**Hand-over after the visit, solar panel cleaning robot**

The customer makes solar cleaning equipment and sells through dealers. They want a tracked, battery-powered robot that washes or dry-brushes panels on roofs and ground arrays, steered by radio. Crews now do this with poles, standing on wet roofs. Expected volume is 200 a year.

What they need:
- Clean a 990 mm wide module in one pass, and 1,000 m² an hour.
- Work on slopes up to 15 degrees, and stay put there when switched off.
- Mean pressure under the tracks no more than 20 kPa.
- Stop by itself before the tracks reach the edge of the array.
- Three hours on a charge at 350 W average draw, on 24 V. The crew changes batteries without tools.
- Two people carry it, so 50 kg at most.
- It travels in a van bay 1.35 m wide, under a shelf at 400 mm. Whatever guides the hose may overhang the width.
- Radio control at 100 m.

Water comes through the customer's own hose, 10 mm bore and 15 mm outside, with a G1/4 male end, at 3 to 6 bar. They want at least 10 l/min at 3 bar. The hose pulls with up to 100 N and hangs with 30 N on the machine, from any direction, and must not get under the tracks.

It lives outdoors: rain, wash water, grit, and parts that run 40 K hotter in the sun than in the workshop.

Dealers do the repairs with hand tools and want to stock ordinary bearings and belts. Replacing a track or brush must not mean sending the robot back.

Money: parts and labour under €3,500 each, and no more than €10,000 of tooling for the whole product. Processes and suppliers are ours to choose.

**Design reasoning**

**What the slope and the hose ask for**

The worst drive case is climbing 15 degrees with the hose pulling back. My mass budget is 36 kg, but adding up the pieces gives an estimate nearer 41 kg, so I use the heavier figure. The slope takes 41 × 9.81 × sin 15° = 104 N and the hose 100 N, so each track pulls 102 N. The hose's 30 N of weight adds only 4 N to that.

The mass limit settles the body material. Box and lid are about 0.83 m² of 2 mm sheet. In steel they would weigh 8 to 9 kg more than in aluminium, which uses up the margin to 50 kg. I take 5052 aluminium.

**Running on glass**

Four wheels with a contact patch of perhaps 70 × 10 mm each would press with about 140 kPa. A track 70 mm wide with 400 mm on the glass, 64 % of it tread diamonds, gives 402 N / 0.036 m² = 11 kPa. Four road wheels a side carry the belt between the end wheels.

The tracks are T10 timing belts with a guide along the middle. A 25-tooth wheel moves 250 mm a turn, so 88 rpm gives 22 m/min. Over a 990 mm module that is 1,307 m² an hour, which leaves almost a quarter of the time for turning. The pitch radius is 39.8 mm, so 102 N needs 4.1 N m. The bought gear motor gives 8 N m, and has a power-off brake for parking on the slope.

Putting the drive wheel straight on the gearbox shaft would be cheapest. But two strands at 150 N, 48 mm beyond the gearbox's boss, bend that shaft with 14 N m. Instead a separate 15 mm shaft runs in two 6002 bearings. The belt's centreline lies 2.5 mm outside the middle of the outer bearing, and the gearbox supplies only torque through a keyed socket.

The tooling limit decides the wheels. There are three kinds and 2,400 a year, and three moulds would take most of the €10,000. I turn them from acetal and cut the teeth. Acetal grows too much in the sun to hold a bearing, so each free wheel gets an aluminium sleeve with two 6901 bearings, and each drive wheel an aluminium hub for its key.

**Frame and body**

The 2 mm box is the chassis. A 5 mm 6061 plate bolts to each side and hangs down to carry the axles, with two cross ties between the plates. The gear motors lie end to end under the box. Slotted 20 × 40 profile makes the side rails, the crossbar and the beam of the brush head. It needs sawing, drilling and tapping but no tooling, and fittings can be moved along its slots.

Two 24 V, 26 Ah packs hold 1,248 Wh, or 3.6 hours at 350 W; one would last 1.8. They lie flat. On edge, 140 mm high, they would raise everything above by about 55 mm, from 346 to 401 mm, too high for the shelf. They sit at the rear to balance the brush.

**A brush wider than the machine**

Between the tracks there is only 470 mm, so the brush goes ahead of them. Ten bought segments make a roller 1,100 mm long and 160 mm across. Its core is 25 mm square aluminium tube with a 2 mm wall. About 27 N of its own weight sags it by 5WL³/384EI = 0.44 mm, little beside a bristle engagement of up to 20 mm.

A motor in line with the roller needs no belt, but housing, shaft, cover and cable gland add 193 mm outside the end plate. The width becomes about 1,350 mm, which leaves nothing in the van bay. So the motor lies behind the roller and drives it 1:1 through a 15 mm toothed belt, and the width is 1,195 mm. At 2.4 N m the belt carries 2.4 / 0.0191 = 126 N, and 70 N of tension a strand keeps the slack side taut. At the 3.7 N m peak it goes loose and the belt may jump. That stays open: the tension must rise above 3.7 / 0.0191 / 2 = 97 N, with shafts and bearings checked for it, or the motor's limit must come down.

The motor loses 6.6 A × 24 V less 126 W of output, a little over 30 W. A soft pad and an aluminium saddle carry that into its housing and the beam.

The head hinges on two pins and rests by its own weight on an M8 bolt, which sets the depth with a spanner. A powered lift would add a motor and a control for a setting that changes with the brush's wear.

A flat fan of 120 degrees covers about 300 mm of glass with the brush at its deepest. Three nozzles would stand 367 mm apart and leave dry strips. Four stand 265 to 270 mm apart. They pass 5 l/min each at 3 bar. With an estimated 1.3 bar left at the nozzles from a 3 bar supply, that is 4 × 5 × √(1.3/3) = 13 l/min. A bent polycarbonate guard with a silicone skirt keeps the spray down.

**Keeping the hose off the tracks**

A hose tail on the rear wall would be run over in reverse. I put a boom on a swivel on the lid. Pointing back, its tip is 258 mm behind the tracks. The tube is 34 mm with a 2 mm wall; 30 N at its tip gives 22 N m at the hub, or 15 MPa, and a little more stress beside the slot where the hose enters. Water passes down through the swivel's hollow spindle. A spring-loaded friction ring stops the boom from swinging under its own weight when the lid is raised: it drags with 3 to 4 N m against the boom's 2.4.

**Wiring, sensors, stopping**

Each pack has its own fuse and relay. The circuit board sits in a gasketed inner box, because the body itself has louvres and drains. Motor leads rise through grommets in the floor, and the brush lead loops over the crossbar with slack for the head's movement. Each plug fits only sockets wired like its own, so a motor lead can't go into a sensor's socket. Left and right packs can still be swapped, which does no harm. So can the sensors, and the robot might then watch the wrong edge: their plugs must be coded. Crossed motor leads would send the robot backward when told to go ahead, so the left one has an 8-pole plug and the right one a 10-pole plug with two poles empty. The wider plug measures 24.4 mm across its corners, and the motor leads' holes in the floor are 26 mm. The aerial stands inside the plastic lamp dome, above the metal lid.

Four ultrasonic sensors look down at the corners. The front pair is 154 mm ahead of the track's contact with the glass and the rear pair 96 mm behind it. At 0.37 m/s the rear leaves 0.26 s to see the edge and stop.

**Building and repairing it**

Clinch nuts go into the box first, then side plates, rails, motors, wheels, tracks, electrics, lid with swivel, and last the head as a finished unit, followed by its water tube and cable. To change a track, the front axle backs off 22 mm on its jack screw. Packs come out after the hose's quick coupling, two toggle latches, two thumb screws and their plugs.

**Check against the brief**

- 990 mm in one pass: met, 1,100 mm of brush.
- 1,000 m² an hour: 1,307 in straight runs; to be tested with turns.
- 15 degrees: torque met, 4.1 of 8 N m, with room for the drag of brush and belt. Grip to be tested, since 204 N of pull on 388 N of weight needs a friction of 0.53 on wet glass; if the tread gives less, its rubber or pattern must change. Holding with the power off takes the same grip and 4.1 N m of brake torque at each drive wheel, which the motor's maker must confirm, and is to be tested too.
- 20 kPa: met as a mean, 11 kPa, or 12 with the hose's weight. The peak under a road wheel is to be tested.
- Edge stop: to be tested for driving ahead and back. Missed for turns beside an edge: the rear sensors look down 70 mm inside the tracks' outer edges, so a track can swing over first. The front pair looks down only 20 mm outside them. All four must stand outside the tracks by the stopping distance in a turn, which is to be measured. The front sensors are 188 mm behind the roller's axis, so the brush is already over the edge when the robot stops.
- Three hours at 350 W: met, 3.6 with new packs; below 84 % of their capacity they must be replaced. With every motor at its rated current, and brakes and controls on top, it falls slightly short.
- Battery change without tools: met, if the boom is first turned back and the hose taken off; pointing ahead, the boom would strike the brush head as the lid opens. A hose left on can swing the boom down ahead of the lid, or pull the lid shut on whoever lifts the packs. So it joins the boom's hose through a full-bore quick coupling, which comes off by hand before the lid is opened. The coupling has no valve, and the tap is shut first.
- 50 kg: open, 41 kg by estimate before the ballast that the hose calls for; to be weighed with it.
- Width and height: met, 1,195 and 346 mm.
- Radio at 100 m: the set is rated for 150; to be tested on site.
- 10 l/min at 3 bar: 13 by estimate, to be tested.
- Customer's hose: met, it screws into the quick coupling's G1/4 socket. Tightness at 6 bar, and life in rain, grit and sun, are to be tested.
- Parts 40 K hotter: not shown. The acetal wheels outgrow their sleeves by 28 × 40 × 87 × 10⁻⁶ = 0.10 mm, the whole press fit, so only the knurl holds them; the sleeves need a stop at the open end. How hot motors, board and packs get is to be worked out.
- Hose from any direction: missed. Pulled straight down, the boom takes 130 N with the hose's weight, so 97 N m or 64 MPa at the hub; the weld there, which softens 6061, must still be checked for it. With the hose ahead I estimate that the tail lifts at 70 N on the level and at 20 N facing down 15 degrees. Ballast at the rear must hold it down at 100 N; its mass, to be worked out, uses some of the 9 kg left. Until then the hose must come from behind. On roofs the robot is always roped, so far by its handles; these are nylon and meant for carrying, so a safe hold for the rope is missed. It needs its own steel eye, sized for a fall, whose load and way into the frame are to be worked out. Whether the hose stays off the tracks in reverse is to be tested; if it doesn't, they need a guard.
- Hand-tool repair with stock bearings and belts: met for brush, belt and tracks, though the tracks' cut rubber back is made to order. The free wheels' bearings are stock sizes too, and the wheel's lip is open to 25 mm, which passes the 24 mm bearing but not the 28 mm sleeve. A lip of 18 mm would shut the outer one in until the sleeve is pressed out, and a dealer would have to swap the whole wheel. These and the pressed-in bearings of the drives and the swivel are to be tried with hand tools.
- Cost: not costed; quotes must show both limits kept before release. Folded sheet, sawn profile, turned wheels and a printed belt cover serve both limits, as none needs a mould.

One more trade-off: the stop on the rear wall is an emergency stop with a 40 mm mushroom head, and also the main switch. It stands 28 mm out and can be knocked in by accident, but a flush button would be harder to hit. Pressed, it cuts every drive. After it is turned to release it, the controller drives nothing until the start key on the handset is pressed.

The model that follows doesn't yet have the edge sensors' places outside the tracks, their coded plugs, the sleeves' stops, the ballast or the rope's eye. I won't release it until all five are drawn in and tried, and the brush belt holds at its motor's peak.

design.py (build123d, millimetres) builds the pieces and their assembly, and ends with product, the parts list, where each made piece names the folder of its shop programs. Its other words: bodies: what moves as one, the first standing still; joins: how the copies of a body hold; joints: a tree, each at 0 in the pose drawn; stops: copies that meet at the end of a range; couples: gears, screws, belts and cables; followers: pushed along until they touch; rolls: how it runs on the floor; cables: drawn only; order: each copy with the way it comes from, and how far; show: about six seconds of the product at work; along: threaded on before the wire is fixed; bends: pressed aside as the other moves; yearly: how many are made in a year; spec: the ratings, loads, sizes and flows of such a product; drives: what moves each axis; tools: tool points with their payload. Part 1 of 4:

FILE: design.py
import math

from build123d import *


# The origin lies on the floor under the middle of the rear wall; the robot drives towards +y.
SIDES = (-1, 1)
SHEET = 2  # box, lid, trays and small brackets; every inside bend radius is one thickness
SEAM = 0.5  # gap of a folded corner
EDGE_BREAK = 0.3  # on cut edges that a hand meets: milled on the side plates, brushed on the blanks of box, lid, motor pan and guard frame
CLEAR = {3: 3.4, 4: 4.5, 5: 5.5, 6: 6.6, 8: 9}  # clearance holes
CLINCH = {3: (4.2, 6.3, 1.5), 4: (5.4, 7.9, 2), 5: (6.4, 8.7, 2)}  # self-clinching nuts: hole, body, height
PITCH = {3: 0.5, 4: 0.7, 5: 0.8, 6: 1, 8: 1.25, 10: 1.5}
G14, G14_PITCH = 13.157, 1.337  # G1/4 pipe thread, ISO 228

# Body box and lid
BOX_X, BOX_L, BOX_Z0, BOX_Z1, BOX_RIM = 214, 625, 88, 187, 16  # half width, length, underside, top, inward flange of the end walls
FLOOR_Z, WALL_X = BOX_Z0 + SHEET, BOX_X - SHEET
LOUVRE_X, LOUVRE_Z, LOUVRE_L, LOUVRE_W, LOUVRE_H = (-115, 0, 115), 114, 76, 12, 6
LID_X, LID_Z0, LID_Z1, LID_LIP, LID_RETURN = 210, 189, 220, 9, 14
GASKET_T, GASKET_W = 3, 12
HINGE_X, HINGE_Y, HINGE_Z, HINGE_L, HINGE_LEAF, HINGE_HOLES, HINGE_OPEN = 140, BOX_L + 4.5, 188, 40, 22, (12, 15), 90  # upright, the lid keeps the swivel 25 clear of the raised head, for the feed tube
RELIEF = 2 * SHEET + 0.5  # square cut out where two bends meet
STIFFENER_X, STIFFENER_L, STIFFENER_H = 58, 590, 27  # channel under the lid that carries the boom
STAY_Y, STAY_Z, STAY_TAIL = 400, 202, 19  # where the lid stay hangs on it, and the reach of its eyes
LATCH_X, LATCH_Z, LATCH_HOOK, LATCH_EARS, CATCH_HOLES = 148, 177.5, 19.5, (-33, 14), (8, 5.5)
BUTTON_Z, BUTTON_D, STOP_D, STOP_COLLAR = 164, 22, 40, 6  # the stop's red mushroom head stands on a yellow collar
LAMP_Y, LAMP_D, LAMP_BASE, LAMP_H, LAMP_THREAD = 101, 49, 10, 30, 22
LAMP_STEM, LAMP_WALL, AERIAL_D, AERIAL_H = 14, 1.5, 2, 28  # the aerial stands on the lid inside the plastic dome, and sees all round
HANDSET_AT, HANDSET_TURN, HANDSET_H = (-51, 298), 3, 36
HANDLE_Y, HANDLE_PITCH, HANDLE_OUT, HANDLE_H, HANDLE_SEAT = 352, 132, 55, 26, 10

# Slotted profile 20 x 40, slot 6: side rails, crossbar and head beam
PROFILE_T, PROFILE_H, SLOT_LIP = 20, 40, 1.6
SLOTS = (-10, 10)
SLOT_SHAPE = [(3.1, -1), (3.1, SLOT_LIP), (5.5, SLOT_LIP), (5.5, 3.4), (2.8, 6.1)]  # half width, depth
PORT_D, PORT_TAP = 4.2, 15  # screw ports, tapped M5 at the ends
PEG_D, PEG_L, PEG_RIB = PORT_D + 0.04, 6, 1.2  # an end cap's round peg places it; the other is one rib, which only keeps it from turning
RAIL_Z, RAIL_L, RAIL_SCREW_Y = 145, 490, (165, 590)
RAIL_X, RAIL_Y = BOX_X + PROFILE_T / 2, BOX_L - RAIL_L / 2
CROSSBAR_L, CROSSBAR_FRONT, CROSSBAR_SCREW_X = 680, BOX_L + PROFILE_T, (-185, -70, 70, 185)

# Running gear
DRIVE_Y, TRACK_C, AXLE_Z = 113, 400, 50
IDLER_Y, TRACK_Y = DRIVE_Y + TRACK_C, DRIVE_Y + TRACK_C / 2
ROAD_Y = [TRACK_Y + d for d in (-105, -45, 45, 105)]
TRACK_X, TRACK_W, TRACK_PITCH, WHEEL_TEETH = 270, 70, 10, 25  # T10 belt
TRACK_LAND, TRACK_TIP, TRACK_BACK = 38.9, 36.4, 44  # radii round an end wheel; the tread is cut through to the back, so that it bends
GUIDE_W, GUIDE_H, GUIDE_BLOCK = 13, 6.5, 7  # notched K13 guide along the belt's middle
WHEEL_W, WHEEL_D, WHEEL_ROOT, WHEEL_GROOVE, ROAD_D, GROOVE_W = 78, 77.7, 72.5, 63, 50, 14
TOOTH_GAP = [(36.2, 1.75), (39.2, 3.4)]  # radius, half width
WHEEL_X = TRACK_X - WHEEL_W / 2
ROAD_Z, ROAD_GROOVE = AXLE_Z - TRACK_TIP + ROAD_D / 2, 40
PLATE_T, PLATE_HALF, PLATE_FOOT, PLATE_Z0, PLATE_Z1, PLATE_BOLT_Z = 5, 257, 222, 16, 124, 108
PLATE_X = BOX_X + PLATE_T
PLATE_BOLT_Y = [TRACK_Y + 115 * k for k in range(-2, 3)]
TIES, TIE_D, TIE_TAP = [(TRACK_Y, 34), (IDLER_Y + 22, 74)], 16, 16
BACK_OFF, TAKE_UP = 22, 5  # backed off, the idler lets the guide pass over both end wheels; set to 150 N a strand
AXLE_COLLAR, AXLE_TAIL, ROAD_SEAT, IDLER_SEAT = 10, 21, (20, 17), (36, 30)  # a collar's diameter and flats; the idler's spans its slot
BLOCK_Y, BLOCK_SIZE, BLOCK_HOLES, JACK_L = IDLER_Y - 44, (12, 30, 11), (-9, 9), 45  # the block stays under the wheels' faces
B6801, B6901, B6002, B6804 = (12, 21, 5, 14.9), (12, 24, 6, 15.8), (15, 32, 9, 20.4), (20, 32, 7, 23.8)  # bore, outside, width, over the inner ring
MOTOR_D, MOTOR_L, MOTOR_PCD, MOTOR_BOSS, MOTOR_SHAFT = 60, 180, 52, 8, 28
MOTOR_OUTLET = (-8, 16, -MOTOR_L - 4)  # its lead leaves the end cap and rises between the packs
HOUSING_D, HOUSING_FLANGE, HOUSING_NOSE, HOUSING_L, HOUSING_SEAT, SPACER_L, SEAL_W = 64, 6, 40, 59, 27, 8, 5
SOCKET_D, SOCKET_NECK, SOCKET_L, SOCKET_BORE, SOCKET_DEEP = 26, 20, 23, 12, 20.5  # takes a 12 mm motor shaft; its neck bears on the inner ring only
SOCKET_KEYWAY, SOCKET_RELIEF = (4, 7.8), (16.4, 2, 1)  # closed keyway, DIN 6885: width, reach from the axis; its run-out groove: diameter, width, off the floor
HUB_X = PLATE_X + HOUSING_SEAT + 2 * B6002[2] + 2 * SPACER_L  # where the drive wheel's hub begins
WHEEL_HUB_D, WHEEL_HUB_FLANGE, WHEEL_HUB_PCD, WHEEL_RECESS, WHEEL_TAP = 24, (3, 8), 34, 44, 13  # a metal hub takes the key and the end screw; flange: from, to
DRIVE_SHAFT_X = PLATE_X + HOUSING_SEAT - SOCKET_L
DRIVE_SHAFT_L = WHEEL_X + WHEEL_W - 0.5 - DRIVE_SHAFT_X
# Each free wheel's bearings sit in an aluminium sleeve, which keeps their seats and their distance in the sun. It is knurled, and pressed in up to the wheel's lip.
WHEEL_SLEEVE_D, WHEEL_SLEEVE_BORE, WHEEL_KNURL, WHEEL_PRESS, WHEEL_LIP, WHEEL_LIP_BORE = 28, 22, (8, 38), 0.1, 2, 25  # the lip lets the outer bearing out, but not the sleeve
WHEEL_SLEEVE_L, WHEEL_SEAT, WHEEL_FLOAT = WHEEL_W - WHEEL_LIP, B6901[1] - 0.01, 0.5  # M7 seats, for bearings with C3 play; the pair floats between the axle's shoulder and its washer
SLIP = 0.02  # off a journal that is pushed in by hand
NOSE_SEAT, HOUSING_BORE, HUB_BORE = (bearing[1] - 0.01 for bearing in (B6801, B6002, B6804))  # M7 seats in aluminium
WHEEL_KEY = (5, 28, HUB_X + 14.3 - DRIVE_SHAFT_X)  # DIN 6885 B: width, length, middle along the shaft
WHEEL_KEY_SEAT = (WHEEL_KEY[0], WHEEL_KEY[1] + 8, WHEEL_KEY[2] + 1.5)  # runs out at the shaft's end
PAN_T, PAN_X, PAN_SCREWS = 1.5, BOX_X - 0.5, [(x, y) for x in (-170, 0, 170) for y in (42, 162)]
PAN_PATH = [(32, BOX_Z0 - PAN_T / 2), (57, BOX_Z0 - PAN_T / 2), (91, 17), (149, 17), (149, BOX_Z0 - PAN_T / 2), (172, BOX_Z0 - PAN_T / 2)]

# Edge sensors
SENSOR_W, SENSOR_H, SENSOR_HOLES, SENSOR_TOP = 30, 44, 22, 141
SENSOR_LEAD_Z = SENSOR_TOP - 24
REAR_SENSOR, REAR_BRACKET_Z = (BOX_X + 21, 17), (156, 169)
FRONT_SENSOR = (CROSSBAR_L / 2 - SENSOR_W / 2, CROSSBAR_FRONT + 22)

# Packs and control box
PACK_SIZE, PACK_Y, PACK_SOCKET_Z, TRAY_H = (140, 200, 85), 130, 34, 22  # the packs lie at the rear, against the weight of the head
DIVIDER_W, DIVIDER_L = 12, 32  # the leads run in the gap between the packs
PACK_X = (PACK_SIZE[0] + DIVIDER_L) / 2
TRAY_X, TRAY_HALF, TRAY_SCREW_Y = PACK_X + PACK_SIZE[0] / 2 + 0.5 + SHEET, PACK_SIZE[1] / 2 + 0.5 + SHEET, (-65, 70)
STRAP_W, STRAP_H, STRAP_SCREW_X, STRAP_END, STRAP_SLIDE, PAD_T = 40, 9, TRAY_X + 9.5, 8, 15, 4  # loosened, the strap slides off one screw and swings about the other
POST_L = SHEET + PACK_SIZE[2] + PAD_T - 1
CONTROL_Y, CONTROL_X, CONTROL_HALF, CONTROL_H, CONTROL_FLANGE = 515, 120, 78, 50, 18
CONTROL_SCREWS = [(x * 105, y * 20 - 25) for x in SIDES for y in SIDES]
COVER_SCREWS = [(x * (CONTROL_X + 11), y * 55) for x in SIDES for y in SIDES]
COVER_GAP, COVER_SPACER_D = 2, 8  # spacers set the squeeze of the cover's gasket
BOARD_SIZE, BOARD_Y, STANDOFF_L = (180, 110, 1.6), 15, 10
BOARD_HOLES = [(x * 85, y * 50) for x in SIDES for y in SIDES] + [(0, -26), (0, 50)]
BOARD_Z = FLOOR_Z + STANDOFF_L
LEAD_Z = BOARD_Z + 7  # where the leads enter the control box
# Each lead: its plug, its place along the board's edge, and that edge (0 rear, -1 left, 1 right). Only leads that are wired alike share a kind of plug.
LEADS = {"left motor": ("Motor plug", -68, 0), "left rear sensor": ("Signal plug", -47, 0), "left pack": ("Power plug", -28, 0), "button": ("Button plug", 0, 0),
         "right pack": ("Power plug", 28, 0), "right rear sensor": ("Signal plug", 47, 0), "right motor": ("Wide motor plug", 68, 0),
         "brush": ("Brush plug", 12, -1), "left front sensor": ("Signal plug", 34, -1), "lid": ("Lid plug", 12, 1), "right front sensor": ("Signal plug", 34, 1)}
WINDOWS = {"Rear entry strip": (0, 0, 160), "Left entry strip": (23, -1, 46), "Right entry strip": (23, 1, 46)}  # slots that pass the plugs: middle, edge, length
WINDOW_H, ENTRY_RIM, ENTRY_T = 14, 6, 6
MOTOR_LEAD_D, SIGNAL_LEAD_D, LID_PAIR = 7, 4, 5  # the lamp's and the receiver's lead enter their one plug so far apart
GROMMETS = {"Grommet": (26, MOTOR_LEAD_D, 29), "Small grommet": (14, SIGNAL_LEAD_D, 17)}  # slit; hole, which passes the lead's plug, bore, flange
GLAND_Y, FRONT_LEAD_Y, GLAND_Z = 584, 608, 107
BRUSH_LEAD_DROP, CONNECTOR_L = [(-285, 622, 205), (-290, GLAND_Y, GLAND_Z)], 48  # the brush lead's connector hangs in this stretch
RECEIVER_SIZE, RECEIVER_Y = (26, 47, 15), 190  # in the lid's channel, ahead of the lamp
MOTOR_LANE, SENSOR_LANE, LAMP_LANE, CLIP_FOOT = LEADS["right motor"][1], 184, 30, 2  # the leads run forward on the floor, and along the lid's channel

# Brush head. In its own frame x runs along the roller, u (y) from the motor to the roller, v (z) across the arms.
PIVOT_Y, PIVOT_Z, PIVOT_V, HEAD_TILT, PIVOT_D, HEAD_RANGE = 707, 154, -10, 30, 10, (-8.5, 10)
HEAD = Pos(0, PIVOT_Y, PIVOT_Z) * Rot(-HEAD_TILT, 0, 0) * Pos(0, 0, -PIVOT_V)
BEAM_L, BEAM_U = 1140, 30  # u of its rear face
BEAM_HOLE_X, BEAM_HOLE_D = 355, 9  # two pairs of holes open the slots of its rear face
FIT_D, FIT_L, FIT_DEEP = 6, 12, 5  # fitted bolts hold both roller arms in line on the beam's ends
FIT_U, FIT_SLOT = BEAM_U + PROFILE_T / 2, 1  # in each arm the lower bolt has a reamed hole, and the upper a slot that is this much longer, under its head
LUG_X, BASE_W, BASE_T, BASE_HOLE_X, BLADE_T, EYE_R, FORK_GAP, FORK_W, BLADE_LEAD = 268, 60, 7, 23, 12, 10, 12.6, 29.6, 2
ROLLER_U, ROLLER_D, ROLLER_L, SEGMENTS = 165, 160, 1100, 10
SEGMENT_L, SEGMENT_CORE, TUFT_ROWS, TUFTS = ROLLER_L / SEGMENTS, 44, 5, 24
CORE_L, CORE_W, CORE_WALL, CORE_BORE = 1096, 25, 2, 22  # its ends are reamed for the stubs
STUB_IN, STUB_OUT, STUB_D, JOURNAL_D = 34, 3, 24, 12  # each collar stands 2 off its bearing unit, whose set screw is tightened last
CORE_BORE_L = STUB_IN + 2
SEGMENT_X = [(k + 0.5) * SEGMENT_L - ROLLER_L / 2 for k in range(SEGMENTS)]
SEGMENT_PIN, SEGMENT_PLAY = 33, 2.5  # each segment has one pin, outboard of its middle, and its hub is this much short of its pitch: it grows freely, hot or wet
CORE_PINS = [x + math.copysign(SEGMENT_PIN, x) for x in SEGMENT_X]
CORE_PIN_X = CORE_PINS[-1]  # the outermost pins also hold the stubs
END_T, END_R, CASE_R, UNIT_BOLTS = 8, 20, 31, 48
END_X = BEAM_L / 2 + END_T
COVER_H, COVER_WALL, COVER_POSTS, COVER_SINK = 34, 3, (35, 130), 5
PULLEY_X, PULLEY_TEETH, BELT_PITCH, BELT_MID = END_X + 1, 24, 5, 18  # HTD 5M
TUBE_W, TUBE_WALL, TUBE_X0, TUBE_X1, PLUG_T = 60, 2, -535, -380, 10  # motor housing
CAP_SCREWS_APART = 45  # at the corners of its end cover
BRUSH_PCD, BRUSH_BOSS, BRUSH_SHAFT, BRUSH_CAN = 40, 24, 23, 51
TUBE_L, PLUG_SCREW_U = TUBE_X1 - TUBE_X0, 15
# A saddle closes a window in the housing's underside once the belt is tight, and presses a pad square on to the motor. Its slots let it follow the motor's slide.
HEAT_PAD, HEAT_SQUEEZE, HEAT_AT = (38, 80, 3), 0.6, 95  # wide, long, thick; middle along the housing
SADDLE_W, SADDLE_T, SADDLE_BOSS, SADDLE_H, SADDLE_WINDOW = 55, 6, 36, 9, (40.5, 84)
SADDLE_R = BRUSH_CAN / 2 + HEAT_PAD[2] - HEAT_SQUEEZE
# The pulley's shaft runs in a housing that is centred on the motor. Both slide as one in the motor flange, which tensions the belt to 70 N a strand.
MOTOR_SLIDE, NOSE_D, NOSE_SPIGOT, NOSE_FLANGE, NOSE_L, NOSE_SPAN, SLIDE_SLOT = 1.8, 26, 28, (50, 4), 42.5, 19.5, 5
NOSE_BEARINGS = (NOSE_L - B6801[2] - NOSE_SPAN, NOSE_L - B6801[2])
PULLEY_SHAFT_X, PULLEY_SOCKET_D, PULLEY_SOCKET = TUBE_X0 + 3, 20, 17.5
PULLEY_SHAFT_L, PULLEY_SHOULDER = PULLEY_X + 27 + PULLEY_SHAFT_X, NOSE_BEARINGS[0] + PULLEY_SHAFT_X - TUBE_X0
DRIVE_STUB_L, IDLE_STUB_L = PULLEY_X + 27 - CORE_L / 2, BEAM_L / 2 - 2 - CORE_L / 2
PULLEY_KEY = (4, 20, 15)  # DIN 6885: width, length, middle from the shaft's end
HEIGHT_T, HEIGHT_W, HEIGHT_HOLE_X, HEIGHT_SLOT, HEIGHT_KNEE, HEIGHT_Z, HEIGHT_BOLT_L = 5, 100, 30, 26, -34, 100, 55
BRACKET_W, BRACKET_HOLE_X, BRACKET_STEP, BRACKET_FRONT = 60, 18, 117, 686
GUARD_L, GUARD_R, GUARD_T, GUARD_FACETS, GUARD_REAR, GUARD_LOW = 1136, 99, 2, (0, 40, 67, 90), 30, 32
GUARD_OUT = (0, 0, 14, 28)  # each facet lies this much beyond GUARD_R from the roller's axis: the jets pass down ahead of the bristles
SKIRT_T, SKIRT_SPAN, SKIRT_ROW, SKIRT_SCREW_X = 2, (16, 60), 24, [220 * (k - 2.5) for k in range(6)]  # the guard's soft lower edge, down its last facet
ARM_X, ARM_W, ARM_T, ARM_TIE = 213, 40, 4, 20
STRIP_W, STRIP_T, SKIRT_STRIP_T, STRIP_SCREW_X, STRIP_AT = 20, 3, 2, 530, [(0, -20), (2, 30)]  # facet, place along it
SPRAY_R, SPRAY_D, SPRAY_BORE, NOZZLE_X, TEE_HALF, TEE_SEAT, CLIP_X, CLIP_HOLE = 89.5, 8, 6, (135, 400), 21, 7, (-330, -70, 70, 330), -12
# Each 120 degree fan clears the bristles by 10 and meets the glass after 120, where it is 420 wide (300 with the brush set deepest).
SPRAY_ALONG, NOZZLE_TILT, NOZZLE_L, NOZZLE_BORE = 30, 36, 15, 2.2
# A nut clamps each nozzle's shoulder in a forked bracket on the guard, whose bend sets the aim.
NOZZLE_THREAD, NOZZLE_SHOULDER, FORK_T, FORK_WIDE, FORK_PRONG, FORK_HOLES = 8, (13, 8), 1.5, 28, 6, (7.5, -15)  # shoulder: diameter, from the tube's axis
FEED_BORE, FEED_KNEE, FEED_OUT, FEED_BENDS = 5.7, 885, 56, (120, 30)  # the feed tube runs level as far as its knee, and turns in to its tee

# Hose boom
BOOM_Y, BOOM_TURN, BOOM_Z, BOOM_D, BOOM_WALL, BOOM_REACH, BOOM_SLOT = 575, 27, 289, 34, 2, 765, (374, 454, 22)
PEDESTAL_T, PEDESTAL_BEND, PEDESTAL_X, PEDESTAL_FOOT, PEDESTAL_L, PEDESTAL_Z, PEDESTAL_BOLTS = 5, 7.5, 35, 57, 60, 262, (95, 40)
HUB_D, HUB_Z, HUB_H, HUB_FLAT, HUB_SEATS = 55, 264, 55, 21, (6, 36)  # seats: where each bearing begins above the hub's foot
SPINDLE_Z, SPINDLE_TOP, SPINDLE_NECK, SPINDLE_BORE, SPINDLE_RING = 245, 325, 16, 8, 319
SPINDLE_TAIL, SPINDLE_SEAT, FLAT_PLAY = (20, 18), (30, 26), 0.3  # diameter and flats: the tail is keyed in the pedestal, and the collar keys the drag washer
# A wave spring presses the washer on a friction ring in the hub's foot, which drags with 3 to 4 N m: 5 N at its tip turns the boom, and its weight (2.4 N m, once the coupling's socket has left with the hose) cannot when the lid is open.
DRAG_T, DRAG_D, DRAG_BORE, DRAG_PAD = 2, 49, 50, (38, 2)  # the ring: bore, thick
DRAG_SPRING, DRAG_WAVES, DRAG_FREE, DRAG_FITTED = (41, 1.65), 3, 6.5, 3  # bore, thick; 400 N as fitted
DRAG_DEEP = PEDESTAL_Z + DRAG_FITTED + DRAG_T + DRAG_PAD[1] - HUB_Z
CAP_GASKET, CAP_RECESS = (48, 1.5), 1  # the black ring under the cap keeps the rain from the bearings
CAP_D, CAP_H, CAP_SPIGOT, CAP_FLAT, HOSE_Z, CAP_SCREW_Z = 40, 26, 8.5, 18, 333, 314.5
CAP_LOCK_D, CAP_LOCK_R = 4.2, 13  # the set screw ends in this hole, so that the water cannot lift the cap
HOSE_D, HOSE_BORE = 15, 10
COUPLING_L = 40  # quick coupling, from the hose's end to its G1/4 mouth
HOSE_PATH = [(CAP_FLAT + 6, 0, HOSE_Z), (330, 0, HOSE_Z), (465, 0, BOOM_Z), (774, 0, BOOM_Z), (820, 10, 284), (852, 42, 276)]  # out along the boom, to its side, up
BUSH_D, BUSH_T, BUSH_IN, BUSH_BORE, CLIP_W = 42, 5, 20, 15.3, 8  # a clip on the hose bears on the bush's inner end, and gives the hose's drag to the tube
BUSH_PIN_D, BUSH_PIN_L = 3, 6  # from below, half-way along the bush


# ---- Sketches and frames that several pieces share

def point(place, x=0, y=0, z=0):
    return [round(c, 3) + 0.0 for c in (place * Pos(x, y, z)).position]


def way(place, x=0, y=0, z=1):
    return [round(c, 5) + 0.0 for c in (place * Pos(x, y, z)).position - place.position]


def seat(at, way, x_dir=None):
    """A place whose z points along way."""
    return Plane(origin=at, x_dir=x_dir, z_dir=way).location


def outward(side, x, y, z):
    """A place on one side of the chassis: z points outward, x forward."""
    return seat((side * x, y, z), (side, 0, 0), (0, 1, 0))


def along_head(way, x, u=0, v=0):
    """A place on the head: z points along the roller, x along the arms."""
    return HEAD * seat((x, u, v), (way, 0, 0), (0, 1, 0))


def on_beam(x, u, v, way=-1):
    """A place on the head: z points out of the beam's rear face, x along the beam."""
    return HEAD * seat((x, u, v), (0, way, 0), (1, 0, 0))


ROLLER_AT = (HEAD * Pos(0, ROLLER_U, 0)).position


def on_guard(facet, x, along, r):
    """A place on a facet of the guard, at the level r: z points outward, y forward and down."""
    return Pos(ROLLER_AT) * Rot(-GUARD_FACETS[facet], 0, 0) * Pos(x, along, r + GUARD_OUT[facet])


def guard_corners(r):
    """The corners between the guard's facets, at the level r."""
    facets = [(math.radians(a), r + out) for a, out in zip(GUARD_FACETS, GUARD_OUT)]
    return [(ROLLER_AT.Y + (q * math.cos(a) - p * math.cos(b)) / math.sin(b - a), ROLLER_AT.Z + (p * math.sin(b) - q * math.sin(a)) / math.sin(b - a)) for (a, p), (b, q) in zip(facets, facets[1:])]


def side_view(place):
    return place.position.Y, place.position.Z


def half_section(points):
    """Half the section of a round piece, from (radius, height) points."""
    with BuildSketch(Plane.XZ) as section:
        Polygon(*points, align=None)
    return section.sketch


def folded(plane, points, t, radius=None):
    """The section of sheet t thick, folded along a centre line."""
    with BuildSketch(plane) as section:
        with BuildLine():
            FilletPolyline(*points, radius=(radius or t) + t / 2)
        trace(line_width=t)
    return section.sketch


def hexagon(across, z=0):
    with BuildSketch(Plane.XY.offset(z)) as section:
        RegularPolygon(across / 2, 6, major_radius=False)
    return section.sketch


def bores(places, d, depth):
    """Discs from which holes are cut: each lies depth inside its place."""
    with BuildSketch(*[Plane(p).offset(-depth) for p in places]) as discs:
        Circle(d / 2)
    return discs.sketch


def profile_section():
    with BuildSketch() as slot:
        Polygon(*[(-deep, w) for w, deep in SLOT_SHAPE], *[(-deep, -w) for w, deep in SLOT_SHAPE[::-1]], align=None)
    with BuildSketch() as section:
        RectangleRounded(PROFILE_T, PROFILE_H, 1.5)
        with Locations(*[Pos(s * PROFILE_T / 2, y) * Rot(0, 0, 90 - 90 * s) for s in SIDES for y in SLOTS], *[Pos(0, s * PROFILE_H / 2) * Rot(0, 0, 90 * s) for s in SIDES]):
            add(slot.sketch, mode=Mode.SUBTRACT)
        with Locations(*[(0, y) for y in SLOTS]):
            Circle(PORT_D / 2, mode=Mode.SUBTRACT)
        Polygon((8.2, -2.8), (8.2, 2.8), (6, 2.8), (2.8, 6), (-2.8, 6), (-6, 2.8), (-8.2, 2.8), (-8.2, -2.8), (-6, -2.8), (-2.8, -6), (2.8, -6), (6, -2.8), align=None, mode=Mode.SUBTRACT)
    return section.sketch


def wheel_section():
    with BuildSketch() as section:
        Circle(WHEEL_D / 2)
        with PolarLocations(0, WHEEL_TEETH):
            Polygon(*[(r, -w) for r, w in TOOTH_GAP], *TOOTH_GAP[::-1], align=None, mode=Mode.SUBTRACT)
    return section.sketch


def double_d(d, flats):
    """A disc with two flats, which face along x."""
    with BuildSketch() as section:
        Circle(d / 2)
        Rectangle(flats, 2 * d, mode=Mode.INTERSECT)
    return section.sketch


def keyway(r, z, width, length):
    """A round-ended keyway along a shaft, on its +x side, with its floor r from the axis."""
    with BuildSketch(Plane((r, 0, z), (0, 0, 1), (1, 0, 0))) as section:
        SlotOverall(length, width)
    return section.sketch


# ---- Where every copy goes. A fastener's z points the way from which it is fitted.

AT = {}
FLIP = Rot(180, 0, 0)


def behind(places, grip):
    """The places of the nuts on screws that pass through grip."""
    return [p * Pos(0, 0, -grip) * FLIP for p in places]


def in_slot(places, grip):
    """The places of the slot nuts on screws that hold a part of that thickness."""
    return [p * Pos(0, 0, -grip - SLOT_LIP) for p in places]


def shifted(places, z):
    return [p * Pos(0, 0, z) for p in places]


def screws_to_profile(name, places, grip):
    AT[name + " screw"], AT[name + " slot nut"] = places, in_slot(places, grip)


def screws_to_clinch(name, places, grip):
    AT[name + " screw"], AT[name + " clinch nut"] = places, behind(places, grip)


# Chassis
AT["Side rail"] = [seat((s * RAIL_X, RAIL_Y, RAIL_Z), (0, 1, 0), (1, 0, 0)) for s in SIDES]
screws_to_clinch("Rail", [outward(s, BOX_X + PROFILE_T, y, RAIL_Z + z) for s in SIDES for y in RAIL_SCREW_Y for z in SLOTS], PROFILE_T + SHEET)
AT["Crossbar"] = [outward(1, 0, BOX_L + PROFILE_T / 2, RAIL_Z)]
screws_to_clinch("Crossbar", [seat((x, CROSSBAR_FRONT, RAIL_Z + z), (0, 1, 0), (1, 0, 0)) for x in CROSSBAR_SCREW_X for z in SLOTS], PROFILE_T + SHEET)
AT["Corner screw"] = [seat((s * RAIL_X, CROSSBAR_FRONT, RAIL_Z + z), (0, 1, 0)) for s in SIDES for z in SLOTS]
AT["Profile cap"] = [seat((s * RAIL_X, BOX_L - RAIL_L, RAIL_Z), (0, -1, 0), (1, 0, 0)) for s in SIDES] + [outward(s, CROSSBAR_L / 2, BOX_L + PROFILE_T / 2, RAIL_Z) for s in SIDES]
AT["Handle"] = [outward(s, BOX_X + PROFILE_T, HANDLE_Y, RAIL_Z) for s in SIDES]
AT["Handle screw"] = [p * Pos(s * HANDLE_PITCH / 2, 0, HANDLE_SEAT) for p in AT["Handle"] for s in SIDES]
AT["Handle nut"] = behind(AT["Handle screw"], HANDLE_SEAT + PROFILE_T + SHEET)
AT["Side plate"] = [outward(1, x, 0, 0) for x in (-PLATE_X, BOX_X)]
AT["Plate screw"] = [outward(s, PLATE_X, y, PLATE_BOLT_Z) for s in SIDES for y in PLATE_BOLT_Y]
AT["Plate nut"] = behind(AT["Plate screw"], PLATE_T + SHEET)
AT["Cross tie"] = [outward(1, 0, y, z) for y, z in TIES]
AT["Tie screw"] = [outward(s, PLATE_X, y, z) for s in SIDES for y, z in TIES]
screws_to_clinch("Pan", [seat((x, y, BOX_Z0 - PAN_T), (0, 0, -1)) for x, y in PAN_SCREWS], PAN_T + SHEET)


def on_drive(*xs):
    return [outward(s, x, DRIVE_Y, AXLE_Z) for s in SIDES for x in xs]


AT["Track motor"] = [seat((s * BOX_X, DRIVE_Y, AXLE_Z), (s, 0, 0), (0, 0, 1)) for s in SIDES]
AT["Track motor shaft"] = on_drive(BOX_X)
AT["Drive housing"] = on_drive(PLATE_X)
AT["Housing screw"] = [p * Rot(0, 0, 45 + 90 * k) * Pos(MOTOR_PCD / 2, 0, HOUSING_FLANGE) for p in AT["Drive housing"] for k in range(4)]
AT["Drive shaft"] = on_drive(DRIVE_SHAFT_X)
AT["Drive bearing inner"] = AT["Drive bearing outer"] = on_drive(PLATE_X + HOUSING_SEAT, HUB_X - SPACER_L - B6002[2])
AT["Shaft spacer"] = on_drive(PLATE_X + HOUSING_SEAT + B6002[2], HUB_X - SPACER_L)
AT["Shaft seal"] = on_drive(PLATE_X + HOUSING_L - SEAL_W)
AT["Wheel key"] = [p * seat((B6002[0] / 2 - 3, 0, WHEEL_KEY[2]), (1, 0, 0), (0, 0, 1)) for p in AT["Drive shaft"]]
AT["Drive wheel"], AT["Wheel hub"] = on_drive(WHEEL_X), on_drive(HUB_X)
AT["Hub screw"] = [p * Rot(0, 0, 45 + 90 * k) * Pos(WHEEL_HUB_PCD / 2, 0, WHEEL_HUB_FLANGE[0]) * FLIP for p in AT["Wheel hub"] for k in range(4)]
AT["Drive washer"] = on_drive(WHEEL_X + WHEEL_W)
AT["Drive screw"] = shifted(AT["Drive washer"], 1.6)
AT["Idler wheel"] = [outward(s, WHEEL_X, IDLER_Y, AXLE_Z) for s in SIDES]
AT["Road wheel"] = [outward(s, WHEEL_X, y, ROAD_Z) for s in SIDES for y in ROAD_Y]
FREE_WHEELS = AT["Idler wheel"] + AT["Road wheel"]
AT["Idler axle"], AT["Wheel axle"] = shifted(AT["Idler wheel"], PLATE_X - WHEEL_X), shifted(AT["Road wheel"], PLATE_X - WHEEL_X)
AT["Axle nut washer"] = behind(AT["Idler axle"] + AT["Wheel axle"], PLATE_T)
AT["Axle nut"] = shifted(AT["Axle nut washer"], 2)
AT["Wheel sleeve"] = FREE_WHEELS
AT["Wheel bearing inner"] = AT["Wheel bearing outer"] = [p * Pos(0, 0, z) for p in FREE_WHEELS for z in (0, WHEEL_SLEEVE_L - B6901[2])]
AT["Axle washer"] = shifted(FREE_WHEELS, WHEEL_SLEEVE_L + WHEEL_FLOAT)
AT["Axle screw"] = shifted(AT["Axle washer"], 1)
AT["Tension block"] = [outward(s, PLATE_X, BLOCK_Y, AXLE_Z) for s in SIDES]
AT["Block screw"] = [p * Pos(0, y, -PLATE_T) * FLIP for p in AT["Tension block"] for y in BLOCK_HOLES]
JACK_Z = 6.5  # off the side plate
AT["Jack screw"] = [seat((s * (PLATE_X + JACK_Z), IDLER_Y - IDLER_SEAT[1] / 2 - JACK_L, AXLE_Z), (0, -1, 0), (0, 0, 1)) for s in SIDES]
AT["Jack nut"] = [seat((s * (PLATE_X + JACK_Z), BLOCK_Y - BLOCK_SIZE[0] / 2, AXLE_Z), (0, -1, 0), (0, 0, 1)) for s in SIDES]
AT["Track"] = on_drive(TRACK_X)

# Sensors, packs and controls
AT["Rear sensor bracket"] = [Pos(s * BOX_X, REAR_SENSOR[1], SENSOR_TOP) * Rot(0, 0, 90 - 90 * s) for s in SIDES]
screws_to_clinch("Rear bracket", [outward(s, BOX_X + SHEET, REAR_SENSOR[1], z) for s in SIDES for z in REAR_BRACKET_Z], 2 * SHEET)
AT["Front sensor bracket"] = [Pos(s * FRONT_SENSOR[0], CROSSBAR_FRONT, SENSOR_TOP) for s in SIDES]
screws_to_profile("Front bracket", [Pos(s * FRONT_SENSOR[0], BOX_L + PROFILE_T / 2, RAIL_Z + PROFILE_H / 2 + SHEET) for s in SIDES], SHEET)
AT["Edge sensor"] = [Pos(s * x, y, SENSOR_TOP) * Rot(0, 0, 90 + 90 * s) for x, y in (REAR_SENSOR, FRONT_SENSOR) for s in SIDES]
AT["Sensor screw"] = [p * Pos(a * SENSOR_HOLES / 2, b * SENSOR_HOLES / 2, SHEET) for p in AT["Edge sensor"] for a in SIDES for b in SIDES]
AT["Battery tray"], AT["Battery strap"] = [Pos(0, PACK_Y, FLOOR_Z)], [Pos(0, PACK_Y, FLOOR_Z + POST_L)]
AT["Pack divider"] = [Pos(0, PACK_Y + y, FLOOR_Z + SHEET) for y in TRAY_SCREW_Y]
screws_to_clinch("Tray", [Pos(0, PACK_Y + y, FLOOR_Z + SHEET + DIVIDER_W) for y in TRAY_SCREW_Y], DIVIDER_W + 2 * SHEET)
AT["Battery pack"] = [Pos(s * PACK_X, PACK_Y, FLOOR_Z + SHEET) for s in SIDES]
AT["Pack plug"] = [p * seat((0, PACK_SIZE[1] / 2, PACK_SOCKET_Z), (0, 1, 0), (1, 0, 0)) for p in AT["Battery pack"]]
AT["Strap pad"] = shifted(AT["Battery strap"], -PAD_T)
AT["Strap post"] = [Pos(s * STRAP_SCREW_X, PACK_Y, FLOOR_Z) for s in SIDES]
AT["Strap screw"], AT["Strap clinch nut"] = shifted(AT["Strap post"], POST_L + SHEET), behind(AT["Strap post"], SHEET)
CONTROL = Pos(0, CONTROL_Y, FLOOR_Z)
AT["Control box"], AT["Control cover"] = [CONTROL], [CONTROL * Pos(0, 0, CONTROL_H + COVER_GAP)]
AT["Control gasket"], AT["Cover spacer"] = shifted(AT["Control cover"], -GASKET_T), [CONTROL * Pos(x, y, CONTROL_H) for x, y in COVER_SCREWS]
AT["Control corner seal"] = [CONTROL * Pos(a * CONTROL_X, b * CONTROL_HALF) * Rot(0, 0, 90 * k) for k, (a, b) in enumerate(((-1, -1), (1, -1), (1, 1), (-1, 1)))]
screws_to_clinch("Control box", [CONTROL * Pos(x, y, SHEET) for x, y in CONTROL_SCREWS], 2 * SHEET)
screws_to_clinch("Control cover", [CONTROL * Pos(x, y, CONTROL_H + COVER_GAP + SHEET) for x, y in COVER_SCREWS], COVER_GAP + 2 * SHEET)
AT["Standoff"] = [CONTROL * Pos(x, BOARD_Y + y, 0) for x, y in BOARD_HOLES]
AT["Control board"] = [CONTROL * Pos(0, BOARD_Y, STANDOFF_L)]
AT["Board screw"] = shifted(AT["Standoff"], STANDOFF_L + BOARD_SIZE[2])


def at_edge(along, edge, x, y, z):
    """A place on a rectangle of half sizes x, y about the board's middle; z points outward."""
    return seat((edge * x, CONTROL_Y + BOARD_Y + along, z), (edge, 0, 0), (0, edge, 0)) if edge else seat((along, CONTROL_Y + BOARD_Y - y, z), (0, -1, 0), (1, 0, 0))


PLUGS = {"Power plug": (15.5, 8.2, 16, 14), "Motor plug": (18, 10, 13, 12), "Wide motor plug": (22.2, 10, 13, 12), "Brush plug": (12.2, 12.4, 15, 13), "Lid plug": (13.2, 7.4, 10, 9),
         "Button plug": (7.9, 8.5, 13, 3), "Signal plug": (12.4, 6.2, 9, 3)}  # wide, high, on the board, beyond its edge
# Rows of holes for the XT60PW, Mini-Fit Jr, Mega-Fit, Micro-Fit and JST VH sockets: diameter, count, pitch, in from the edge
SOCKET_HOLES = {"Power plug": [(2.7, 2, 7.2, 16.4)], "Motor plug": [(1.8, 4, 4.2, 13.9), (1.8, 4, 4.2, 19.4), (3, 2, 12.6, 6.6)],
                "Wide motor plug": [(1.8, 5, 4.2, 13.9), (1.8, 5, 4.2, 19.4), (3, 2, 16.8, 6.6)],
                "Brush plug": [(1.8, 2, 5.7, 15.9), (1.8, 2, 5.7, 21.4), (3, 1, 0, 8.6)], "Lid plug": [(1.02, 3, 3, 8.9), (1.02, 3, 3, 11.9), (3, 1, 0, 4.58)], "Button plug": [(1.7, 2, 3.96, 13.4)]}
for plug in PLUGS:
    AT[plug] = [at_edge(*LEADS[lead][1:], BOARD_SIZE[0] / 2, BOARD_SIZE[1] / 2, BOARD_Z + BOARD_SIZE[2]) for lead in LEADS if LEADS[lead][0] == plug]
for name, (along, edge, _) in WINDOWS.items():
    AT[name] = [at_edge(along, edge, CONTROL_X, CONTROL_HALF + BOARD_Y, LEAD_Z)]
AT["Grommet"] = [Pos(0, point(p, *MOTOR_OUTLET)[1], FLOOR_Z) for p in AT["Track motor"]]
AT["Small grommet"] = [outward(s, BOX_X, y, z) for y, z in ((REAR_SENSOR[1], SENSOR_LEAD_Z), (FRONT_LEAD_Y, GLAND_Z)) for s in SIDES]
AT["Motor lead clip"] = [Pos(s * MOTOR_LANE, y, FLOOR_Z) for s in SIDES for y in (335, 365)]
AT["Sensor lead clip"] = [Pos(s * SENSOR_LANE, y, FLOOR_Z) for s in SIDES for y in (115, 325)]
AT["Brush connector"] = [seat((Vector(BRUSH_LEAD_DROP[0]) + Vector(BRUSH_LEAD_DROP[1])) / 2, Vector(BRUSH_LEAD_DROP[0]) - Vector(BRUSH_LEAD_DROP[1]))]
AT["Box corner seal"] = [Pos(s * (BOX_X - (RELIEF + SHEET) / 2), y, 0) * Rot(0, 0, turn) for y, turn in ((0, 0), (BOX_L, 180)) for s in SIDES]
AT["Gland"] = [outward(-1, BOX_X, GLAND_Y, GLAND_Z), along_head(1, TUBE_X1 + SHEET)]
AT["Gland nut"] = behind(AT["Gland"][:1], SHEET)
AT["Power button"] = AT["Stop head"] = [seat((0, 0, BUTTON_Z), (0, -1, 0), (1, 0, 0))]
AT["Power button nut"] = behind(AT["Power button"], SHEET)

# Lid
AT["Hinge fixed leaf"] = AT["Hinge lid leaf"] = [seat((s * HINGE_X, BOX_L, HINGE_Z), (0, 1, 0), (0, 0, 1)) for s in SIDES]
screws_to_clinch("Hinge", [p * Pos(-HINGE_HOLES[1], s * HINGE_HOLES[0], SHEET) for p in AT["Hinge lid leaf"] for s in SIDES], 2 * SHEET)
screws_to_clinch("Lid hinge", [p * Pos(HINGE_HOLES[1], s * HINGE_HOLES[0], SHEET) for p in AT["Hinge lid leaf"] for s in SIDES], 2 * SHEET)
AT["Latch base"] = AT["Latch lever"] = AT["Latch bail"] = [seat((s * LATCH_X, 0, LATCH_Z), (0, -1, 0), (0, 0, 1)) for s in SIDES]
screws_to_clinch("Latch", [p * Pos(LATCH_EARS[0], s * LATCH_EARS[1], 1) for p in AT["Latch base"] for s in SIDES], 1 + SHEET)
AT["Catch plate"] = [p * Pos(LATCH_HOOK, 0, 0) for p in AT["Latch base"]]
screws_to_clinch("Catch", [p * Pos(CATCH_HOLES[0], s * CATCH_HOLES[1], 1) for p in AT["Catch plate"] for s in SIDES], 1 + SHEET)
AT["Lamp base"] = AT["Lamp dome"] = [Pos(0, LAMP_Y, LID_Z1)]
AT["Lamp nut"] = behind(AT["Lamp base"], 2 * SHEET)
AT["Lid corner seal"] = [Pos(x, y, 0) * Rot(0, 0, 90 * k) for k, (x, y) in enumerate(((-LID_X, 0), (LID_X, 0), (LID_X, BOX_L), (-LID_X, BOX_L)))]
STIFFENER_Z = LID_Z1 - 2 * SHEET  # under its web
AT["Lamp lead clip"] = [Pos(LAMP_LANE, y, STIFFENER_Z) * FLIP for y in (190, 340, 490)]
AT["Receiver"], AT["Receiver lead clip"] = [Pos(0, RECEIVER_Y, STIFFENER_Z) * FLIP], [Pos(-LAMP_LANE, 0) * p for p in AT["Lamp lead clip"][1:]]
AT["Stay screw"] = [outward(1, SHEET - STIFFENER_X, STAY_Y, STAY_Z)]
STAY_BOLT = 3  # the other eye lies under this plate bolt's nut
AT["Stay eye"] = [AT["Plate nut"][STAY_BOLT] * Rot(0, 0, 50), behind(AT["Stay screw"], SHEET)[0] * Rot(0, 0, 10)]
AT["Plate nut"][STAY_BOLT] *= Pos(0, 0, 1)
AT["Stay nut"] = behind(AT["Stay screw"], SHEET + 1)
HANDSET = Pos(*HANDSET_AT, LID_Z1) * Rot(0, 0, HANDSET_TURN)
GIMBALS, KEYPADS = [(s * 50, 28) for s in SIDES], [(s * 44, -40) for s in SIDES]
AT["Handset case"] = [HANDSET]
AT["Handset gimbal"] = AT["Handset stick"] = [HANDSET * Pos(x, y, HANDSET_H - 2) for x, y in GIMBALS]
AT["Handset keypad"] = [HANDSET * Pos(x, y, HANDSET_H - 2) for x, y in KEYPADS]
AT["Handset display"], AT["Handset badge"] = [HANDSET * Pos(0, -40, HANDSET_H - 2)], [HANDSET * Pos(0, 52, HANDSET_H - 2)]
AT["Handset knob"] = [HANDSET * Pos(s * 11, 79, HANDSET_H) for s in SIDES]
AT["Handset switches"] = [HANDSET * Pos(s * 46, 68, HANDSET_H - 2) * Rot(0, 0, -20 * s) for s in SIDES]

# Boom
SWIVEL = Pos(0, BOOM_Y, 0)
BOOM = SWIVEL * Rot(0, 0, BOOM_TURN - 90)  # x runs out along the tube
AT["Pedestal"] = [SWIVEL * Pos(0, 0, LID_Z1)]
AT["Pedestal screw"] = [SWIVEL * Pos(a * PEDESTAL_BOLTS[0] / 2, b * PEDESTAL_BOLTS[1] / 2, LID_Z1 + PEDESTAL_T) for a in SIDES for b in SIDES]
AT["Pedestal nut"] = behind(AT["Pedestal screw"], PEDESTAL_T + 2 * SHEET)
AT["Spindle"], AT["Spindle nut"] = [SWIVEL * Pos(0, 0, SPINDLE_Z)], [SWIVEL * Pos(0, 0, PEDESTAL_Z - PEDESTAL_T) * Rot(0, 0, 90) * FLIP]
AT["Feed elbow"] = [seat((0, BOOM_Y, SPINDLE_Z), (0, 0, -1), (0, 1, 0))]
AT["Swivel bearing inner"] = AT["Swivel bearing outer"] = [SWIVEL * Pos(0, 0, HUB_Z + z) for z in HUB_SEATS]
AT["Spindle sleeve"] = [SWIVEL * Pos(0, 0, HUB_Z + HUB_SEATS[0] + B6804[2])]
CIRCLIP_Z = HUB_Z + HUB_SEATS[1] + B6804[2]
AT["Spindle circlip"], AT["Swivel O-ring"] = [SWIVEL * Pos(0, 0, CIRCLIP_Z + 0.05)], [SWIVEL * Pos(0, 0, SPINDLE_RING)]
AT["Boom hub"], AT["Swivel cap"] = [BOOM * Pos(0, 0, HUB_Z)], [BOOM * Pos(0, 0, HUB_Z + HUB_H)]
AT["Drag spring"] = [SWIVEL * Pos(0, 0, PEDESTAL_Z) * Rot(0, 0, 90)]
AT["Drag washer"], AT["Drag pad"] = [SWIVEL * Pos(0, 0, PEDESTAL_Z + DRAG_FITTED)], [BOOM * Pos(0, 0, HUB_Z + DRAG_DEEP - DRAG_PAD[1])]
AT["Cap gasket"] = shifted(AT["Swivel cap"], -CAP_RECESS)
AT["Cap set screw"] = [BOOM * seat((-CAP_LOCK_R - 12, 0, CAP_SCREW_Z), (-1, 0, 0))]
AT["Boom tube"] = [BOOM * Pos(HUB_FLAT, 0, BOOM_Z)]
AT["Boom bush"] = [BOOM * seat((BOOM_REACH, 0, BOOM_Z), (1, 0, 0), (0, 0, -1))]
AT["Bush pin"] = [AT["Boom bush"][0] * seat((BOOM_D / 2, 0, -BUSH_IN / 2), (1, 0, 0))]
HOSE_WAY, GUARD_WAY = [(Vector(HOSE_PATH[k]) - Vector(HOSE_PATH[k - 1])).normalized() for k in (-1, -2)]
AT["Hose"] = [BOOM]
AT["Hose barb"], AT["Hose inlet"] = [BOOM * seat((CAP_FLAT, 0, HOSE_Z), (1, 0, 0), (0, 1, 0))], [BOOM * seat(Vector(HOSE_PATH[-1]) + HOSE_WAY * COUPLING_L, -HOSE_WAY)]
AT["Hose clip"] = [BOOM * seat((CAP_FLAT + 16, 0, HOSE_Z), (1, 0, 0), (0, 0, 1)), BOOM * seat(Vector(HOSE_PATH[-1]) - HOSE_WAY * 11, HOSE_WAY) * Rot(0, 0, 180), AT["Boom bush"][0] * Pos(0, 0, -BUSH_IN - CLIP_W)]
AT["Hose guard"] = [BOOM * seat(Vector(HOSE_PATH[-3]) + GUARD_WAY * 4.5, GUARD_WAY)]

# Head
AT["Head lug"] = [outward(1, s * LUG_X, CROSSBAR_FRONT, RAIL_Z) for s in SIDES]
screws_to_profile("Lug", [seat((s * LUG_X + a * BASE_HOLE_X, CROSSBAR_FRONT + BASE_T, RAIL_Z + z), (0, 1, 0), (1, 0, 0)) for s in SIDES for a in SIDES for z in SLOTS], BASE_T)
AT["Height bracket"] = [Location()]
screws_to_profile("Height bracket", [seat((a * BRACKET_HOLE_X, CROSSBAR_FRONT + HEIGHT_T, RAIL_Z + z), (0, 1, 0), (1, 0, 0)) for a in SIDES for z in SLOTS], HEIGHT_T)
HEIGHT_PATH = [side_view(HEAD * Pos(0, BEAM_U - HEIGHT_T / 2, v)) for v in (PROFILE_H / 2 + 2, HEIGHT_KNEE)]
HEIGHT_PATH.append((HEIGHT_PATH[1][0], HEIGHT_Z - 14))
AT["Height bolt"] = [seat((0, HEIGHT_PATH[1][0] - HEIGHT_T / 2 - HEIGHT_BOLT_L, HEIGHT_Z), (0, -1, 0), (1, 0, 0))]
AT["Height nut"] = [seat((0, BRACKET_FRONT - HEIGHT_T, HEIGHT_Z), (0, -1, 0), (1, 0, 0))]
AT["Height weld nut"] = behind(AT["Height nut"], HEIGHT_T)
AT["Pivot screw"] = [outward(-s, FORK_W / 2 - LUG_X, PIVOT_Y, PIVOT_Z) for s in SIDES]
AT["Pivot washer"] = behind(AT["Pivot screw"], 30)
AT["Pivot nut"] = shifted(AT["Pivot washer"], 1.6)
AT["Head beam"] = [along_head(1, 0, BEAM_U + PROFILE_T / 2)]
AT["Head fork"] = [along_head(1, s * LUG_X, BEAM_U) for s in SIDES]
screws_to_profile("Fork", [on_beam(s * LUG_X + a * BASE_HOLE_X, BEAM_U - BASE_T, v) for s in SIDES for a in SIDES for v in SLOTS], BASE_T)
screws_to_profile("Height plate", [on_beam(a * HEIGHT_HOLE_X, BEAM_U - HEIGHT_T, v) for a in SIDES for v in SLOTS], HEIGHT_T)
screws_to_profile("Arm", [on_beam(s * ARM_X, BEAM_U - ARM_T, v) for s in SIDES for v in SLOTS], ARM_T)
AT["End plate"], AT["Belt plate"], AT["Belt cover"] = [along_head(1, BEAM_L / 2)], [along_head(-1, -BEAM_L / 2)], [along_head(-1, -END_X)]
AT["End screw"] = [along_head(s, s * END_X, FIT_U, v) for s in SIDES for v in SLOTS]
AT["Belt cover screw"] = [along_head(-1, -END_X - COVER_H + COVER_SINK, u) for u in COVER_POSTS]
AT["Bearing unit"] = AT["Bearing unit ring"] = [along_head(-s, s * BEAM_L / 2, ROLLER_U) for s in SIDES]
AT["Unit screw"] = [p * Pos(a * UNIT_BOLTS / 2, 0, 5) for p in AT["Bearing unit"] for a in SIDES]
AT["Unit set screw"] = [p * seat((JOURNAL_D / 2 + 4, 0, 14), (1, 0, 0)) for p in AT["Bearing unit"]]
AT["Roller core"] = [along_head(1, 0, ROLLER_U)]
AT["Brush segment"] = [along_head(math.copysign(1, x), x, ROLLER_U) for x in SEGMENT_X]

AT["Drive stub"], AT["Idle stub"] = [[along_head(s, s * CORE_L / 2, ROLLER_U)] for s in SIDES]
AT["Core pin"] = [HEAD * Pos(x, ROLLER_U, 20) for x in CORE_PINS]
AT["Motor housing"], AT["Motor flange"], AT["Motor cap"] = [along_head(1, TUBE_X0)], [along_head(1, TUBE_X0)], [along_head(1, TUBE_X1 - PLUG_T)]
AT["Motor end cover"] = [along_head(1, TUBE_X1)]
CAP_CORNERS = [(a * CAP_SCREWS_APART / 2, b * CAP_SCREWS_APART / 2) for a in SIDES for b in SIDES]
AT["End cover screw"] = [AT["Motor end cover"][0] * Pos(u, v, SHEET) for u, v in CAP_CORNERS]
HOUSING_SCREW_X = (TUBE_X0 + PLUG_T / 2, TUBE_X1 - PLUG_T / 2)
AT["Plug screw"] = [HEAD * Pos(x, PLUG_SCREW_U, TUBE_W / 2) for x in HOUSING_SCREW_X]
AT["Heat saddle"], AT["Heat pad"] = [HEAD * Pos(TUBE_X0, 0, -TUBE_W / 2)], [HEAD * Pos(TUBE_X0 + HEAT_AT, 0, 0)]
SADDLE_SCREWS = [(x - TUBE_X0, s * PLUG_SCREW_U) for x in HOUSING_SCREW_X for s in SIDES]
AT["Saddle screw"] = [AT["Heat saddle"][0] * Pos(x, u, -SADDLE_T) * FLIP for x, u in SADDLE_SCREWS]
AT["Motor housing screw"] = [on_beam(x, BEAM_U + PROFILE_T, v, 1) for x in HOUSING_SCREW_X for v in SLOTS]
AT["Brush motor"] = AT["Brush motor shaft"] = [along_head(-1, TUBE_X0 + PLUG_T)]
AT["Pulley housing"] = [along_head(-1, TUBE_X0)]
AT["Brush motor screw"] = [AT["Pulley housing"][0] * Rot(0, 0, 90 * k) * Pos(BRUSH_PCD / 2, 0, NOSE_FLANGE[1]) for k in range(4)]
AT["Pulley shaft"] = [along_head(-1, PULLEY_SHAFT_X)]
AT["Pulley bearing inner"] = AT["Pulley bearing outer"] = [along_head(-1, TUBE_X0 - z) for z in NOSE_BEARINGS]
AT["Pulley spacer"] = shifted(AT["Pulley housing"], NOSE_L)
AT["Pulley"] = [along_head(-1, -PULLEY_X, u) for u in (0, ROLLER_U)]
AT["Pulley key"] = [p * seat((JOURNAL_D / 2 - 2.5, 0, 27 - PULLEY_KEY[2]), (1, 0, 0), (0, 0, 1)) for p in AT["Pulley"]]
AT["Pulley set screw"] = [p * seat((0, JOURNAL_D / 2 + 5, 4), (0, 1, 0)) for p in AT["Pulley"]]
AT["Brush belt"] = [along_head(-1, -PULLEY_X - BELT_MID)]
AT["Guard strip"] = [on_guard(f, 0, along, GUARD_R + GUARD_T) for f, along in STRIP_AT]
AT["Guard screw"], AT["Strip screw"] = [[p * Pos(s * x, 0, STRIP_T) for p in AT["Guard strip"] for s in SIDES] for x in (ARM_X, STRIP_SCREW_X)]
AT["Guard nut"] = behind(AT["Guard screw"], STRIP_T + GUARD_T + ARM_T)
AT["Strip washer"] = behind(AT["Strip screw"], STRIP_T + GUARD_T)
AT["Strip nut"] = shifted(AT["Strip washer"], 1)
AT["Guard skirt"] = [on_guard(3, 0, 0, GUARD_R + GUARD_T)]
AT["Skirt screw"] = [AT["Guard skirt"][0] * Pos(x, SKIRT_ROW, SKIRT_T) for x in SKIRT_SCREW_X]
AT["Skirt strip"] = [on_guard(3, 0, SKIRT_ROW, GUARD_R) * FLIP]
AT["Skirt nut"] = behind(AT["Skirt screw"], SKIRT_T + GUARD_T + SKIRT_STRIP_T)
AT["Feed tee"] = [on_guard(1, 0, SPRAY_ALONG, SPRAY_R)]
SPRAY = AT["Feed tee"][0]
AT["Nozzle tee"] = [SPRAY * Pos(s * NOZZLE_X[0], 0) * Rot(-NOZZLE_TILT, 0, 0) for s in SIDES]
AT["End nozzle"] = [SPRAY * Pos(s * NOZZLE_X[1], 0) * Rot(-NOZZLE_TILT, 0, 0) * Rot(0, 90 + 90 * s, 0) for s in SIDES]
AT["Inner spray tube"], AT["Outer spray tube"] = [[SPRAY * Pos(s * x, 0) * Rot(0, 90, 0) for s in SIDES] for x in (NOZZLE_X[0] / 2, sum(NOZZLE_X) / 2)]
AT["Nozzle bracket"] = [SPRAY * Pos(s * x, 0) for x in NOZZLE_X for s in SIDES]
AT["Nozzle nut"] = [p * Rot(-NOZZLE_TILT, 0, 0) * seat((0, NOZZLE_SHOULDER[1] + FORK_T, 0), (0, 1, 0), (1, 0, 0)) for p in AT["Nozzle bracket"]]
AT["Nozzle bracket screw"] = [p * Pos(s * FORK_HOLES[0], FORK_HOLES[1], GUARD_R + GUARD_T - SPRAY_R) for p in AT["Nozzle bracket"] for s in SIDES]
AT["Nozzle bracket nut"] = behind(AT["Nozzle bracket screw"], GUARD_T + FORK_T)
AT["Tube clip"] = [SPRAY * Pos(x, 0) for x in CLIP_X]
AT["Clip screw"] = [on_guard(1, x, SPRAY_ALONG + CLIP_HOLE, GUARD_R + GUARD_T) for x in CLIP_X]
AT["Clip nut"] = behind(AT["Clip screw"], GUARD_T + 2.5)
for name in ("Body box", "Lid", "Lid stiffener", "Lid gasket", "Motor pan", "Height plate", "Guard", "Guard frame", "Feed tube"):
    AT[name] = [Location()]

# Holes in the box and the lid, by diameter
BOX_HOLES = [(CLEAR[6], AT["Handle nut"] + shifted(AT["Plate screw"], -PLATE_T)),
             (CLINCH[5][0], AT["Rail clinch nut"] + AT["Crossbar clinch nut"] + AT["Pan clinch nut"] + AT["Tray clinch nut"] + AT["Strap clinch nut"]),
             (CLINCH[4][0], AT["Rear bracket clinch nut"] + AT["Control box clinch nut"] + AT["Hinge clinch nut"] + AT["Latch clinch nut"]),
             *[(GROMMETS[name][0], AT[name]) for name in GROMMETS], (16.2, AT["Gland nut"]), (BUTTON_D + 0.2, AT["Power button"])]
LID_HOLES = [(CLINCH[4][0], AT["Lid hinge clinch nut"]), (CLINCH[3][0], AT["Catch clinch nut"]), (LAMP_THREAD + 0.3, AT["Lamp base"]), (CLEAR[5], shifted(AT["Pedestal screw"], -PEDESTAL_T))]


# ---- Sheet metal

def make_body_box():
    x, low, top = BOX_X - SHEET / 2, BOX_Z0 + SHEET / 2, BOX_Z1 - SHEET / 2
    with BuildPart() as box:
        extrude(folded(Plane.XZ.offset(-RELIEF), [(-x, BOX_Z1), (-x, low), (x, low), (x, BOX_Z1)], SHEET), amount=BOX_L - 2 * RELIEF, dir=(0, 1, 0))
        ends = [(BOX_RIM, top), (SHEET / 2, top), (SHEET / 2, low)]
        extrude(folded(Plane.YZ, ends + [(BOX_L - y, z) for y, z in ends[::-1]], SHEET), amount=BOX_X - RELIEF, both=True)
        wall_z, wall_h = (BOX_Z0 + BOX_Z1) / 2, BOX_Z1 - BOX_Z0 - 2 * RELIEF
        with Locations(*[(s * x, BOX_L / 2, wall_z + RELIEF / 2) for s in SIDES]):  # the walls run on to the corners
            Box(SHEET, BOX_L, wall_h + RELIEF)
        with Locations(*[(0, y, wall_z) for y in (SHEET / 2, BOX_L - SHEET / 2)]):
            Box(2 * (WALL_X - SEAM), SHEET, wall_h)
        for d, places in BOX_HOLES:
            extrude(bores(places, d, SHEET / 2), amount=SHEET, both=True, mode=Mode.SUBTRACT)
        for middle in LOUVRE_X:  # hoods that open downward
            for y, mode in ((0, Mode.ADD), (SHEET, Mode.SUBTRACT)):
                foot, half = LOUVRE_Z - LOUVRE_W / 2, LOUVRE_L / 2
                mouth = [(middle - half, y, foot), (middle - half + LOUVRE_H, y - LOUVRE_H, foot), (middle + half - LOUVRE_H, y - LOUVRE_H, foot), (middle + half, y, foot)]
                add(Solid(Shell([Face(Wire.make_polygon(f)) for f in hood_faces(mouth, LOUVRE_W)])).fix(), mode=mode)
    return box.part


def hood_faces(mouth, w):
    a, b, c, d = mouth
    e, f = [(p[0], p[1], p[2] + w) for p in (a, d)]
    return [(a, b, c, d), (a, e, b), (b, e, f, c), (c, f, d), (a, d, f, e)]
